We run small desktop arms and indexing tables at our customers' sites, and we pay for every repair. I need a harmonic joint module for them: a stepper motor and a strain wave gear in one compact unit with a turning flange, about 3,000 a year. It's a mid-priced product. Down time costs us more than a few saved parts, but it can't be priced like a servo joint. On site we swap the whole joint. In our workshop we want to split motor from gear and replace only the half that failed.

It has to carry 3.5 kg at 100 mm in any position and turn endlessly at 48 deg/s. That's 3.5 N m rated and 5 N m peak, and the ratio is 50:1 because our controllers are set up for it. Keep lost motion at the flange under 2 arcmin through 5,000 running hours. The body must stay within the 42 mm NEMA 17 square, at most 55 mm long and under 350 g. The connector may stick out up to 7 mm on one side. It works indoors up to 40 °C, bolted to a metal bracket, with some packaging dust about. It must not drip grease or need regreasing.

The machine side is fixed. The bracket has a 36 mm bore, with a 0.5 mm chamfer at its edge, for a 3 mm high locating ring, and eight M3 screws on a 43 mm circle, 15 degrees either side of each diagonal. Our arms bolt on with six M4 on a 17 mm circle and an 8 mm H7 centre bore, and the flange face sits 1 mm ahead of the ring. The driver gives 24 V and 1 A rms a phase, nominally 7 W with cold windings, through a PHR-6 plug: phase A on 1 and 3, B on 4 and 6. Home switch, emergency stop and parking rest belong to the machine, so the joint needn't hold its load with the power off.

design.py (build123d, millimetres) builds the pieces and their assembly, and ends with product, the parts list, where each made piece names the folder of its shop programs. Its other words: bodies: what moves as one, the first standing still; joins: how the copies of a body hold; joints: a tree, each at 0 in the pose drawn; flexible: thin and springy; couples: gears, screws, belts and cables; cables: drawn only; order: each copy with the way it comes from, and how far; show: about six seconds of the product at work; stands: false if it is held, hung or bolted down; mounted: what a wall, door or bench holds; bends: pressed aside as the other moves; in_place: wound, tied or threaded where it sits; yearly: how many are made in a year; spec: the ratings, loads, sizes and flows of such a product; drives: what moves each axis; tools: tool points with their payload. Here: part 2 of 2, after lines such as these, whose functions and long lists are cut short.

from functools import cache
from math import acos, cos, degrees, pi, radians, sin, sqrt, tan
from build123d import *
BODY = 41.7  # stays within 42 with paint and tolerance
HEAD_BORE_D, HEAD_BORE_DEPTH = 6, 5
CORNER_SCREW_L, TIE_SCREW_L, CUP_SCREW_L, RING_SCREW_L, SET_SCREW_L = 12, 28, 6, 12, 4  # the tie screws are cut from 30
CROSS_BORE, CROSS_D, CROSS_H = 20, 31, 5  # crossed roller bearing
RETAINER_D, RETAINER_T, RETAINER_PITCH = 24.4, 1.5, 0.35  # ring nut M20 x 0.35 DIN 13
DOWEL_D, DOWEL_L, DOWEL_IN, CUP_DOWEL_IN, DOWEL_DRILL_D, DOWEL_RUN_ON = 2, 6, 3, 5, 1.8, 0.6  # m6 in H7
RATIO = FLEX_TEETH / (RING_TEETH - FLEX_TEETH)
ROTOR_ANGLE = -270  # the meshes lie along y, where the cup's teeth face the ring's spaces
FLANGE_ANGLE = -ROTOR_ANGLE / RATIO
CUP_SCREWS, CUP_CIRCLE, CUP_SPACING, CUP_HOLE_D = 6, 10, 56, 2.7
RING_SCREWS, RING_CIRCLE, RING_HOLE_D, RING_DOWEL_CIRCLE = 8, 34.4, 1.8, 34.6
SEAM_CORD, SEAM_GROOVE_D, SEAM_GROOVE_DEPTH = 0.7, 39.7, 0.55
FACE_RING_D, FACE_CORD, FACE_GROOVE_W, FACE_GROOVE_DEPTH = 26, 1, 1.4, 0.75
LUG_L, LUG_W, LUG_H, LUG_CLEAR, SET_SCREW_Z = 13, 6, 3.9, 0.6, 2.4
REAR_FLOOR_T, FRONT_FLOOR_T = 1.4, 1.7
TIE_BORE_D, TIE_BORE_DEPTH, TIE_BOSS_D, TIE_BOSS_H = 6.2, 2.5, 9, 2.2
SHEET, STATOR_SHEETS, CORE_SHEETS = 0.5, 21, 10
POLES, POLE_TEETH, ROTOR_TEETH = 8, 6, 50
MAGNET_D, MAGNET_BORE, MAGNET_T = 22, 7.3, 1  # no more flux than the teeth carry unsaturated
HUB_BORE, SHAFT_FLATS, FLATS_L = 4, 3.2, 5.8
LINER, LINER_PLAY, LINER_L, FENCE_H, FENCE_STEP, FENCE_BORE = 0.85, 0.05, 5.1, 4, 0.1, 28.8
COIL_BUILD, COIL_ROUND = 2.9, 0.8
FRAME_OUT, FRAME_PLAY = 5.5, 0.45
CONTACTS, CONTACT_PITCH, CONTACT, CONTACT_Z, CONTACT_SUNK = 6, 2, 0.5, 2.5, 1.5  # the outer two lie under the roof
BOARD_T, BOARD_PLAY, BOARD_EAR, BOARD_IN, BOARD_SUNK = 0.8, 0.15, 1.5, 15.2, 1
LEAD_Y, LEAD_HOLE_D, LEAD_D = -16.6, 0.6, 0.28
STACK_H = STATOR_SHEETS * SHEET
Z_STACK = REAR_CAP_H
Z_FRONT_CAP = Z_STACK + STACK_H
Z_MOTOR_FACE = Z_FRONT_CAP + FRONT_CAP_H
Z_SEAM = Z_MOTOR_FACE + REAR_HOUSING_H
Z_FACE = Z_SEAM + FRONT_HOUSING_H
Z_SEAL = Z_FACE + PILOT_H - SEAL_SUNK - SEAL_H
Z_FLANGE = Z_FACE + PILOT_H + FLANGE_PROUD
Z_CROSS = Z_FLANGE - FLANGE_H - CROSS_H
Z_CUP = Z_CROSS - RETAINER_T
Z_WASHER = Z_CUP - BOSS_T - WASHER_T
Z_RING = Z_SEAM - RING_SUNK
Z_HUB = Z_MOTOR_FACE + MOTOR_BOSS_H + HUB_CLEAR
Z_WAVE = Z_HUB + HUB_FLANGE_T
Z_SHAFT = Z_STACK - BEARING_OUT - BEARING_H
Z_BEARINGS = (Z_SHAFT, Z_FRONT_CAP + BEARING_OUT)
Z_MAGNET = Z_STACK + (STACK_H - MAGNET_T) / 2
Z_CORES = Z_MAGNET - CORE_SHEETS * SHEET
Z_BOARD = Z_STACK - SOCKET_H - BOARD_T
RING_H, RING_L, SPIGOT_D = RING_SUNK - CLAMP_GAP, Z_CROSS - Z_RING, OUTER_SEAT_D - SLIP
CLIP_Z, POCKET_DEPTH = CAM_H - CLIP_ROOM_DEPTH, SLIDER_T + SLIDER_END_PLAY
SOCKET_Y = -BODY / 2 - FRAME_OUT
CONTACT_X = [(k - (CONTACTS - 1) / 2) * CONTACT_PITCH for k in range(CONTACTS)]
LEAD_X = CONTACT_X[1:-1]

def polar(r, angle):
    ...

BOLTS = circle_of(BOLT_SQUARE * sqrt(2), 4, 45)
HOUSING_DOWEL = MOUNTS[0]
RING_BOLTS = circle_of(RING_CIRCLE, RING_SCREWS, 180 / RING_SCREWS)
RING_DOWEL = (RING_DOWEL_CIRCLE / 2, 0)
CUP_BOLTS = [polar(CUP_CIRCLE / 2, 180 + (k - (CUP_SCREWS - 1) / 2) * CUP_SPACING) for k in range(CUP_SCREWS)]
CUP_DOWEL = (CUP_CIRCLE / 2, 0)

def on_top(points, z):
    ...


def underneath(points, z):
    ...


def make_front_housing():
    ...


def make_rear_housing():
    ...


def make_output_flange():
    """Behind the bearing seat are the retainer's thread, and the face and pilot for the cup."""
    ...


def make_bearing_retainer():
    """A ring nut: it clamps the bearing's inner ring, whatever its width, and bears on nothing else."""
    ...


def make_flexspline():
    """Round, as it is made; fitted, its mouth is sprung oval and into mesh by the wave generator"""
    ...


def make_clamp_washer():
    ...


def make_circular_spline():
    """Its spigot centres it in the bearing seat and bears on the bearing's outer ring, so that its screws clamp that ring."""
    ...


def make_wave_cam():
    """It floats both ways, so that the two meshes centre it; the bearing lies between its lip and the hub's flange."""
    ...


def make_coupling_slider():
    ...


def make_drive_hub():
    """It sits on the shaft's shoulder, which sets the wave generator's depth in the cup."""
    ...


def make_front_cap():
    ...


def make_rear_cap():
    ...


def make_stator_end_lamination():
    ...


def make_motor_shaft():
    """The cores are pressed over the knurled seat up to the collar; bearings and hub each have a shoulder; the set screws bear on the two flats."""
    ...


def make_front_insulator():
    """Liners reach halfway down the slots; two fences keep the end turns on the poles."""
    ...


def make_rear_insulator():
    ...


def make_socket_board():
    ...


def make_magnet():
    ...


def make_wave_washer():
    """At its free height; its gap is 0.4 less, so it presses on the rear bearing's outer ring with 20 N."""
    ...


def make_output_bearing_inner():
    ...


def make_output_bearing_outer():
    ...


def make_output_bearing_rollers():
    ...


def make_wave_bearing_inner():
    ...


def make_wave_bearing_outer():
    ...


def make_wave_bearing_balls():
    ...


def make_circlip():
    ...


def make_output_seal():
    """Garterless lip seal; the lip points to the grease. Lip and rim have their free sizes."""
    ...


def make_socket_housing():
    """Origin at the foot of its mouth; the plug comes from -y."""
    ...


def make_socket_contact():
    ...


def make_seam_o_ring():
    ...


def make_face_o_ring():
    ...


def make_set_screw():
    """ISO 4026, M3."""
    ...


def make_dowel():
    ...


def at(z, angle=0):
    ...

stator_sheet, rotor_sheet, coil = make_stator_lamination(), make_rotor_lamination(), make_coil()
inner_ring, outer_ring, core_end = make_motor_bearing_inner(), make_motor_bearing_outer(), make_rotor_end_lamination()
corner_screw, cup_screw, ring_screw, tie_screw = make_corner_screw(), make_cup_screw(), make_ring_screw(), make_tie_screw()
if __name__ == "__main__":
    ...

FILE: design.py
    set_screw, dowel, contact = make_set_screw(), make_dowel(), make_socket_contact()
    rearward, output, rotor = Location((0, 0, Z_STACK), (0, 180, 0)), at(0, FLANGE_ANGLE), at(0, ROTOR_ANGLE)
    cores = [rotor * at(Z_CORES), rotor * Location((0, 0, Z_MAGNET + MAGNET_T + CORE_SHEETS * SHEET), (0, 180, 0))]
    dowels = [Location((*RING_DOWEL, Z_RING + RING_H - DOWEL_IN)), Location((*HOUSING_DOWEL, Z_SEAM + DOWEL_IN - DOWEL_L)),
              output * Location((*CUP_DOWEL, Z_CUP + CUP_DOWEL_IN - DOWEL_L))]
    set_screws = [at(Z_HUB + SET_SCREW_Z, angle) * Location((SHAFT_FLATS / 2 + SET_SCREW_L, 0, 0), (0, 90, 0)) for angle in (0, 180)]
    assembly = Compound(children=[
        at(Z_SEAM) * make_front_housing(),  # Front housing-1
        at(Z_MOTOR_FACE) * make_rear_housing(),  # Rear housing-1
        output * at(Z_CROSS) * make_output_flange(),  # Output flange-1
        at(Z_SEAL) * make_output_seal(),  # Output seal-1
        at(Z_CROSS) * make_output_bearing_outer(),  # Output bearing outer ring-1
        at(Z_CROSS) * make_output_bearing_rollers(),  # Output bearing rollers-1
        at(Z_CROSS) * make_output_bearing_inner(),  # Output bearing inner ring-1
        output * at(Z_CUP) * make_bearing_retainer(),  # Bearing retainer-1
        output * at(Z_CUP) * make_flexspline(),  # Flexspline-1
        output * at(Z_WASHER) * make_clamp_washer(),  # Clamp washer-1
        *[output * place * cup_screw for place in underneath(CUP_BOLTS, Z_WASHER)],  # Cup screw
        at(Z_RING) * make_circular_spline(),  # Circular spline-1
        *[place * ring_screw for place in underneath(RING_BOLTS, Z_RING)],  # Ring screw
        *[place * dowel for place in dowels],  # Dowel
        rotor * at(Z_WAVE) * make_wave_bearing_outer(),  # Wave bearing outer ring-1
        rotor * at(Z_WAVE) * make_wave_bearing_balls(),  # Wave bearing balls-1
        rotor * at(Z_WAVE) * make_wave_bearing_inner(),  # Wave bearing inner ring-1
        rotor * at(Z_WAVE) * make_wave_cam(),  # Wave cam-1
        rotor * at(Z_WAVE) * make_coupling_slider(),  # Coupling slider-1
        rotor * at(Z_HUB) * make_drive_hub(),  # Drive hub-1
        rotor * at(Z_WAVE + CLIP_Z) * make_circlip(),  # Circlip-1
        *[rotor * place * set_screw for place in set_screws],  # Set screw
        at(Z_SEAM - SEAM_GROOVE_DEPTH / 2) * make_seam_o_ring(),  # Seam O-ring-1
        at(Z_MOTOR_FACE + FACE_GROOVE_DEPTH / 2) * make_face_o_ring(),  # Face O-ring-1
        *[place * corner_screw for place in on_top(BOLTS, Z_FACE - HEAD_BORE_DEPTH)],  # Corner screw
        at(Z_FRONT_CAP) * make_front_cap(),  # Front cap-1
        rearward * make_rear_cap(),  # Rear cap-1
        *[place * tie_screw for place in underneath(BOLTS, TIE_BORE_DEPTH)],  # Tie screw
        *[at(Z_STACK + k * SHEET) * stator_sheet for k in range(STATOR_SHEETS - 1)],  # Stator lamination
        at(Z_FRONT_CAP - SHEET) * make_stator_end_lamination(),  # Stator end lamination-1
        at(Z_FRONT_CAP) * make_front_insulator(),  # Front insulator-1
        rearward * make_rear_insulator(),  # Rear insulator-1
        *[at(Z_STACK + STACK_H / 2, 360 * k / POLES) * coil for k in range(POLES)],  # Stator coil
        rotor * at(Z_SHAFT) * make_motor_shaft(),  # Motor shaft-1
        *[core * at(k * SHEET) * rotor_sheet for core in cores for k in range(CORE_SHEETS - 1)],  # Rotor lamination
        *[core * at((CORE_SHEETS - 1) * SHEET) * core_end for core in cores],  # Rotor end lamination
        at(Z_MAGNET) * make_magnet(),  # Rotor magnet-1
        *[at(z) * inner_ring for z in Z_BEARINGS],  # Motor bearing inner ring
        *[at(z) * outer_ring for z in Z_BEARINGS],  # Motor bearing outer ring
        at((REAR_FLOOR_T + Z_SHAFT) / 2) * make_wave_washer(),  # Wave washer-1
        at(Z_BOARD) * make_socket_board(),  # Socket board-1
        Location((0, SOCKET_Y, Z_BOARD + BOARD_T)) * make_socket_housing(),  # Socket housing-1
        *[Location((x, SOCKET_Y, Z_BOARD + BOARD_T)) * contact for x in CONTACT_X],  # Socket contact
    ])


def copies(name, last, first=1):
    return [f"{name}-{k}" for k in range(first, last + 1)]


def made(name, material, finish, **more):
    return {name: {"folder": name.lower().replace(" ", "_"), "material": material, "finish": finish, **more}}


def put(names, side=1, travel=30):
    """A step of the assembly: from above (1) or from below (-1)."""
    return {"put": [names] if isinstance(names, str) else names, "from": [0, 0, side], "travel": travel}


def stacked(sheets, side=1):
    return [{"put": sheets[:1]}, *[put(sheet, side) for sheet in sheets[1:]]]


def thread(male, start, end):
    """The retainer's thread."""
    return [{"male": male, "d": CROSS_BORE, "pitch": RETAINER_PITCH, "from": [0, 0, start], "to": [0, 0, end]}]


def wire(*points):
    return {"d": LEAD_D, "finish": "copper", "through": [["frame", list(point), list(way)] for point, way in points]}


def round_the_stator(r, z, start, end):
    """Points along the rear ends of the coils, from one angle to another."""
    steps, way = max(round(abs(end - start) / 22.5), 1), 90 if end > start else -90
    angles = [start + (end - start) * k / steps for k in range(steps + 1)]
    return [((*polar(r, angle), z), (*polar(1, angle + way), 0)) for angle in angles]


Z_END_TURNS = Z_STACK - LINER - COIL_BUILD
Z_WIRES = Z_END_TURNS - LEAD_D / 2


def link(r, start):
    """From one coil to the next of its phase."""
    return wire(*round_the_stator(r, Z_WIRES, start, start + 2 * 360 / POLES))


def lead(x, r, start, end):
    """From a hole in the board to the first or last coil of a phase."""
    return wire(((x, LEAD_Y, Z_BOARD + BOARD_T), (0, 0, 1)), *round_the_stator(r, Z_WIRES, start, end))


CROSS = "crossed roller bearing CRBT205 20x31x5, C 1400 N, C0 1290 N"
WAVE = "flexible ball bearing 20x27x4.5 for a wave generator"
MOTOR_BEARING = "ball bearing 625-2RS 5x16x5, sealed"
SOCKET = "stepper motor socket for a PHR-6 plug, short body, side entry, 2 mm pitch, 2 A, six contacts"
WAVE_BEARING = ["Wave bearing inner ring-1", "Wave bearing balls-1", "Wave bearing outer ring-1"]
OUTPUT_BEARING = ["Output bearing outer ring-1", "Output bearing rollers-1", "Output bearing inner ring-1"]
REAR_CORE = [*copies("Rotor lamination", CORE_SHEETS - 1), "Rotor end lamination-1"]
FRONT_CORE = [*copies("Rotor lamination", 2 * (CORE_SHEETS - 1), CORE_SHEETS), "Rotor end lamination-2"]
CORES = REAR_CORE + FRONT_CORE
SHEETS = [*copies("Stator lamination", STATOR_SHEETS - 1), "Stator end lamination-1"]
COILS = copies("Stator coil", POLES)
PINS = copies("Socket contact", CONTACTS)

product = {
    "name": "Stepper harmonic joint module, 42 mm, 50:1",
    "yearly": 3000,
    "pieces": {
        **made("Front housing", "aluminium 6061-T6", "bright nickel"),
        **made("Rear housing", "aluminium 6061-T6", "anodised aluminium"),
        **made("Output flange", "alloy steel 42CrMo4", "blackened steel", threads=thread(True, -RETAINER_T, 0)),
        **made("Bearing retainer", "steel C45", "blackened steel", threads=thread(False, 0, RETAINER_T)),
        **made("Flexspline", "alloy steel 42CrMo4", "steel", flexible=True),  # its tooth roots are shot-peened after hobbing
        **made("Clamp washer", "steel C45", "blackened steel"),
        **made("Circular spline", "alloy steel 42CrMo4", "steel"),
        **made("Wave cam", "alloy steel 42CrMo4", "steel"),
        **made("Coupling slider", "phosphor bronze", "bronze"),
        **made("Drive hub", "stainless steel 303", "stainless steel"),
        **made("Front cap", "aluminium A380", "black paint"),
        **made("Rear cap", "aluminium A380", "black paint"),
        **made("Stator lamination", "electrical steel M400-50A", "black paint"),
        **made("Stator end lamination", "electrical steel M400-50A", "black paint"),
        **made("Rotor lamination", "electrical steel M400-50A", "steel"),
        **made("Rotor end lamination", "electrical steel M400-50A", "steel"),
        **made("Motor shaft", "stainless steel 303", "stainless steel"),
        **made("Front insulator", "PA6-GF30", "white plastic"),
        **made("Rear insulator", "PA6-GF30", "white plastic", set=True),
        **made("Socket board", "FR4", "green"),
        "Output bearing outer ring": {"bought": CROSS, "finish": "steel", "grams": 7},
        "Output bearing rollers": {"bought": CROSS, "finish": "steel", "grams": 1.8},
        "Output bearing inner ring": {"bought": CROSS, "finish": "steel", "grams": 6},
        "Wave bearing outer ring": {"bought": WAVE, "finish": "steel", "grams": 2},
        "Wave bearing balls": {"bought": WAVE, "finish": "steel", "grams": 1.4},
        "Wave bearing inner ring": {"bought": WAVE, "finish": "steel", "grams": 1.6},
        "Motor bearing inner ring": {"bought": MOTOR_BEARING, "finish": "steel", "grams": 1.2},
        "Motor bearing outer ring": {"bought": MOTOR_BEARING, "finish": "steel", "grams": 3.7},
        "Output seal": {"bought": "rotary shaft lip seal 24x29x3 NBR", "material": "rubber NBR", "finish": "black rubber", "grams": 0.8},
        "Seam O-ring": {"bought": "ORING 38x0.7", "material": "rubber NBR"},
        "Face O-ring": {"bought": "ORING 26x1", "material": "rubber NBR"},
        "Circlip": {"bought": "circlip DIN 471 8x0.8", "material": "spring steel", "finish": "blackened steel", "grams": 0.2, "flexible": True},
        "Wave washer": {"bought": "bearing preload wave washer 12x15.6x0.2, free height 1.0", "material": "spring steel", "finish": "blackened steel", "grams": 0.1, "flexible": True},
        "Rotor magnet": {"bought": "NdFeB N35SH ring magnet 22x7.3x1, magnetised axially", "finish": "nickel", "grams": 2.5},
        "Stator coil": {"bought": "enamelled copper wire 0.25 mm, 60 turns, 0.88 ohm, 1 A", "material": "copper", "finish": "copper", "grams": 1.1},
        "Socket housing": {"bought": SOCKET, "material": "PA6", "finish": "white plastic", "grams": 0.2},
        "Socket contact": {"bought": SOCKET, "material": "brass C260", "finish": "steel", "grams": 0.02},
        "Corner screw": {"bought": f"ISO4762 M3x{CORNER_SCREW_L}", "finish": "blackened steel"},
        "Cup screw": {"bought": f"ISO4762 M2.5x{CUP_SCREW_L}", "finish": "blackened steel"},
        "Ring screw": {"bought": f"ISO4762 M1.6x{RING_SCREW_L}", "finish": "blackened steel"},
        "Tie screw": {"bought": f"ISO7045 M3x{TIE_SCREW_L}"},
        "Set screw": {"bought": f"ISO4026 M3x{SET_SCREW_L}", "finish": "blackened steel"},
        "Dowel": {"bought": "ISO8734 2x6 m6, hardened dowel pin", "material": "bearing steel 100Cr6", "finish": "steel", "grams": 0.15},
    },
    # Only the oval shape of the wave bearing's outer ring turns with the rotor: its steel goes with the cup
    # Balls and rollers, which orbit at about half speed, are counted to one of their rings
    "bodies": {
        "frame": ["Front housing-1"],
        "output": ["Output flange-1", "Output bearing inner ring-1", "Bearing retainer-1", "Flexspline-1", "Clamp washer-1",
                   *copies("Cup screw", CUP_SCREWS), "Dowel-3"],
        "rotor": ["Motor shaft-1", *CORES, "Rotor magnet-1", *copies("Motor bearing inner ring", 2),
                  "Drive hub-1", *copies("Set screw", 2), "Coupling slider-1", "Wave cam-1", "Circlip-1", *WAVE_BEARING],
    },
    # The retainer and the cup, ring, corner, tie and set screws also have threadlocker in their threads
    "joins": [
        ["Output bearing outer ring-1", "Front housing-1", "press"],
        ["Output bearing inner ring-1", "Output flange-1", "press"],
        ["Output seal-1", "Front housing-1", "press"],
        ["Dowel-1", "Circular spline-1", "press"],
        ["Dowel-2", "Front housing-1", "press"],
        ["Dowel-3", "Output flange-1", "press"],
        ["Wave bearing inner ring-1", "Wave cam-1", "press"],
        ["Circlip-1", "Drive hub-1", "snap"],
        *[[sheet, "Motor shaft-1", "press"] for sheet in CORES],
        *[["Rotor magnet-1", sheet, "glue"] for sheet in copies("Rotor end lamination", 2)],
        *[[ring, "Motor shaft-1", "press"] for ring in copies("Motor bearing inner ring", 2)],
        ["Rear insulator-1", "Socket board-1", "stake"],
        *[[pin, "Socket board-1", "solder"] for pin in PINS],
    ],
    "joints": [
        {"name": "output", "type": "hinge", "on": "frame", "moves": "output", "at": [0, 0, Z_CROSS + CROSS_H / 2], "axis": [0, 0, 1]},
        {"name": "rotor", "type": "hinge", "on": "frame", "moves": "rotor", "at": [0, 0, Z_STACK + STACK_H / 2], "axis": [0, 0, 1]},
    ],
    # The wave bearing has no teeth: it presses the cup's 100 teeth into the circular spline's 102
    "couples": [{"follows": "rotor", "drive": "output", "ratio": -RATIO, "between": ["Wave bearing outer ring-1", "Flexspline-1"]}],
    "bends": [["Flexspline-1", "Wave bearing outer ring-1"]],
    # Estimates at 1 A and 24 V: 0.21 N m holding at the rotor, and 0.18 N m pull-out up to 400 rpm; 50:1, 70% efficiency.
    # The flange so pulls out at 6.3 N m, 1.8 times its rating. Without power it runs back under more than about 1 N m.
    "drives": [{"joint": "output", "by": ["Stator coil-1", "Rotor magnet-1"], "rated": 3.5, "peak": 5, "speed": 48, "brake": False}],
    "tools": [{"on": "Output flange-1", "at": [0, 0, Z_FLANGE], "payload_kg": 3.5}],
    # Supply: two phases from an external current-regulating microstep driver on 24 V, 1 A rms and 3.5 ohm each; the socket bears 2 A.
    # Phase A: contacts 1 and 3, board, coils 5, 3, 1, 7 in series. Phase B: contacts 4 and 6, board, coils 8, 6, 4, 2 in series. Contacts 2 and 5 are idle.
    # The coils of a phase are wound in alternate senses, with one unbroken wire.
    # There is no brake, encoder or sensor. The stop button of the host machine cuts the driver's supply.
    "cables": [
        lead(LEAD_X[0], 16, 252, 180), lead(LEAD_X[1], 16.6, 272, 275), *[link(16.3, start) for start in (-90, 0, 90)],
        lead(LEAD_X[2], 17, 280, 315), lead(LEAD_X[3], 16, 288, 405), *[link(16.9, start) for start in (45, 135, 225)],
    ],
    # The sheets of the stator and of each core leave their die pressed together; the stator is honed and painted as a stack
    # The cores are ground and the magnet is magnetised on their shaft
    # Once the tie screws are tight, silicone fills the gaps round the socket, its frame and its board
    # Cup and circular spline are gauged over pins in the open gear head, and take the grade of cam that just closes their backlash.
    # The gear head takes 2 g of grease, and goes on while the rotor is turned slowly
    "order": [
        {"group": "stator", "steps": [
            *stacked(SHEETS),
            put("Front insulator-1"), put("Rear insulator-1", -1),
            {"put": COILS, "in_place": "wound"},
            {"group": "connector", "steps": [{"put": ["Socket board-1"]}, put(["Socket housing-1", *PINS])]},
            put("@connector", -1),
        ]},
        {"group": "rear core", "steps": stacked(REAR_CORE)},
        {"group": "front core", "steps": stacked(FRONT_CORE, -1)},
        {"group": "rotor", "steps": [
            {"put": ["Motor shaft-1"]}, put("@rear core"), put("Rotor magnet-1"), put("@front core"),
            put(["Motor bearing inner ring-1", "Motor bearing outer ring-1"], -1), put(["Motor bearing inner ring-2", "Motor bearing outer ring-2"]),
        ]},
        {"group": "wave generator", "steps": [{"put": ["Wave cam-1"]}, put(WAVE_BEARING, -1)]},
        {"group": "adapter", "steps": [{"put": ["Rear housing-1"]}, put("Face O-ring-1", -1)]},
        {"group": "ring", "steps": [{"put": ["Circular spline-1"]}, put("Dowel-1")]},
        {"group": "flange", "steps": [{"put": ["Output flange-1"]}, put("Dowel-3", -1)]},
        {"group": "gear head", "steps": [
            {"put": ["Front housing-1"]}, put("Dowel-2", -1), put(OUTPUT_BEARING, -1),
            put("@flange"), put("Bearing retainer-1", -1), put("Output seal-1"),
            put("Flexspline-1", -1), put("Clamp washer-1", -1), *[put(screw, -1) for screw in copies("Cup screw", CUP_SCREWS)],
            put("@ring", -1), put(copies("Ring screw", RING_SCREWS), -1), put("Seam O-ring-1", -1),
        ]},
        {"put": ["Rear cap-1"]}, put("Wave washer-1"), put("@stator"), put("@rotor"), put("Front cap-1"), put("Drive hub-1"),
        {"put": ["Set screw-1"], "from": [0, 1, 0], "travel": 20}, {"put": ["Set screw-2"], "from": [0, -1, 0], "travel": 20},
        put("@adapter"), put(copies("Tie screw", 4), -1),
        put("Coupling slider-1"), put("@wave generator"), put("Circlip-1"),
        put("@gear head"), put(copies("Corner screw", 4)),
    ],
    "show": [{"move": {"output": 180}, "seconds": 4}, {"move": {"output": 120}, "seconds": 2}],
    "stands": False,
    "mounted": ["Front housing-1"],
    "spec": {
        "size": [BODY, BODY + FRAME_OUT, Z_FLANGE],
        "grams": 330,
        "volts": 24,
        "watts": 7,
        "mates": [["Output flange-1", "PCD 17"], ["Front housing-1", "PCD 43"], ["Front cap-1", "NEMA 17"]],
        "loads": [{"joint": "output", "newton_metres": 3.5},
                  {"on": "Output flange-1", "newtons": 35, "way": [0, 0, -1], "at": [100, 0, Z_FLANGE]}],  # the payload on a 100 mm arm
    },
}
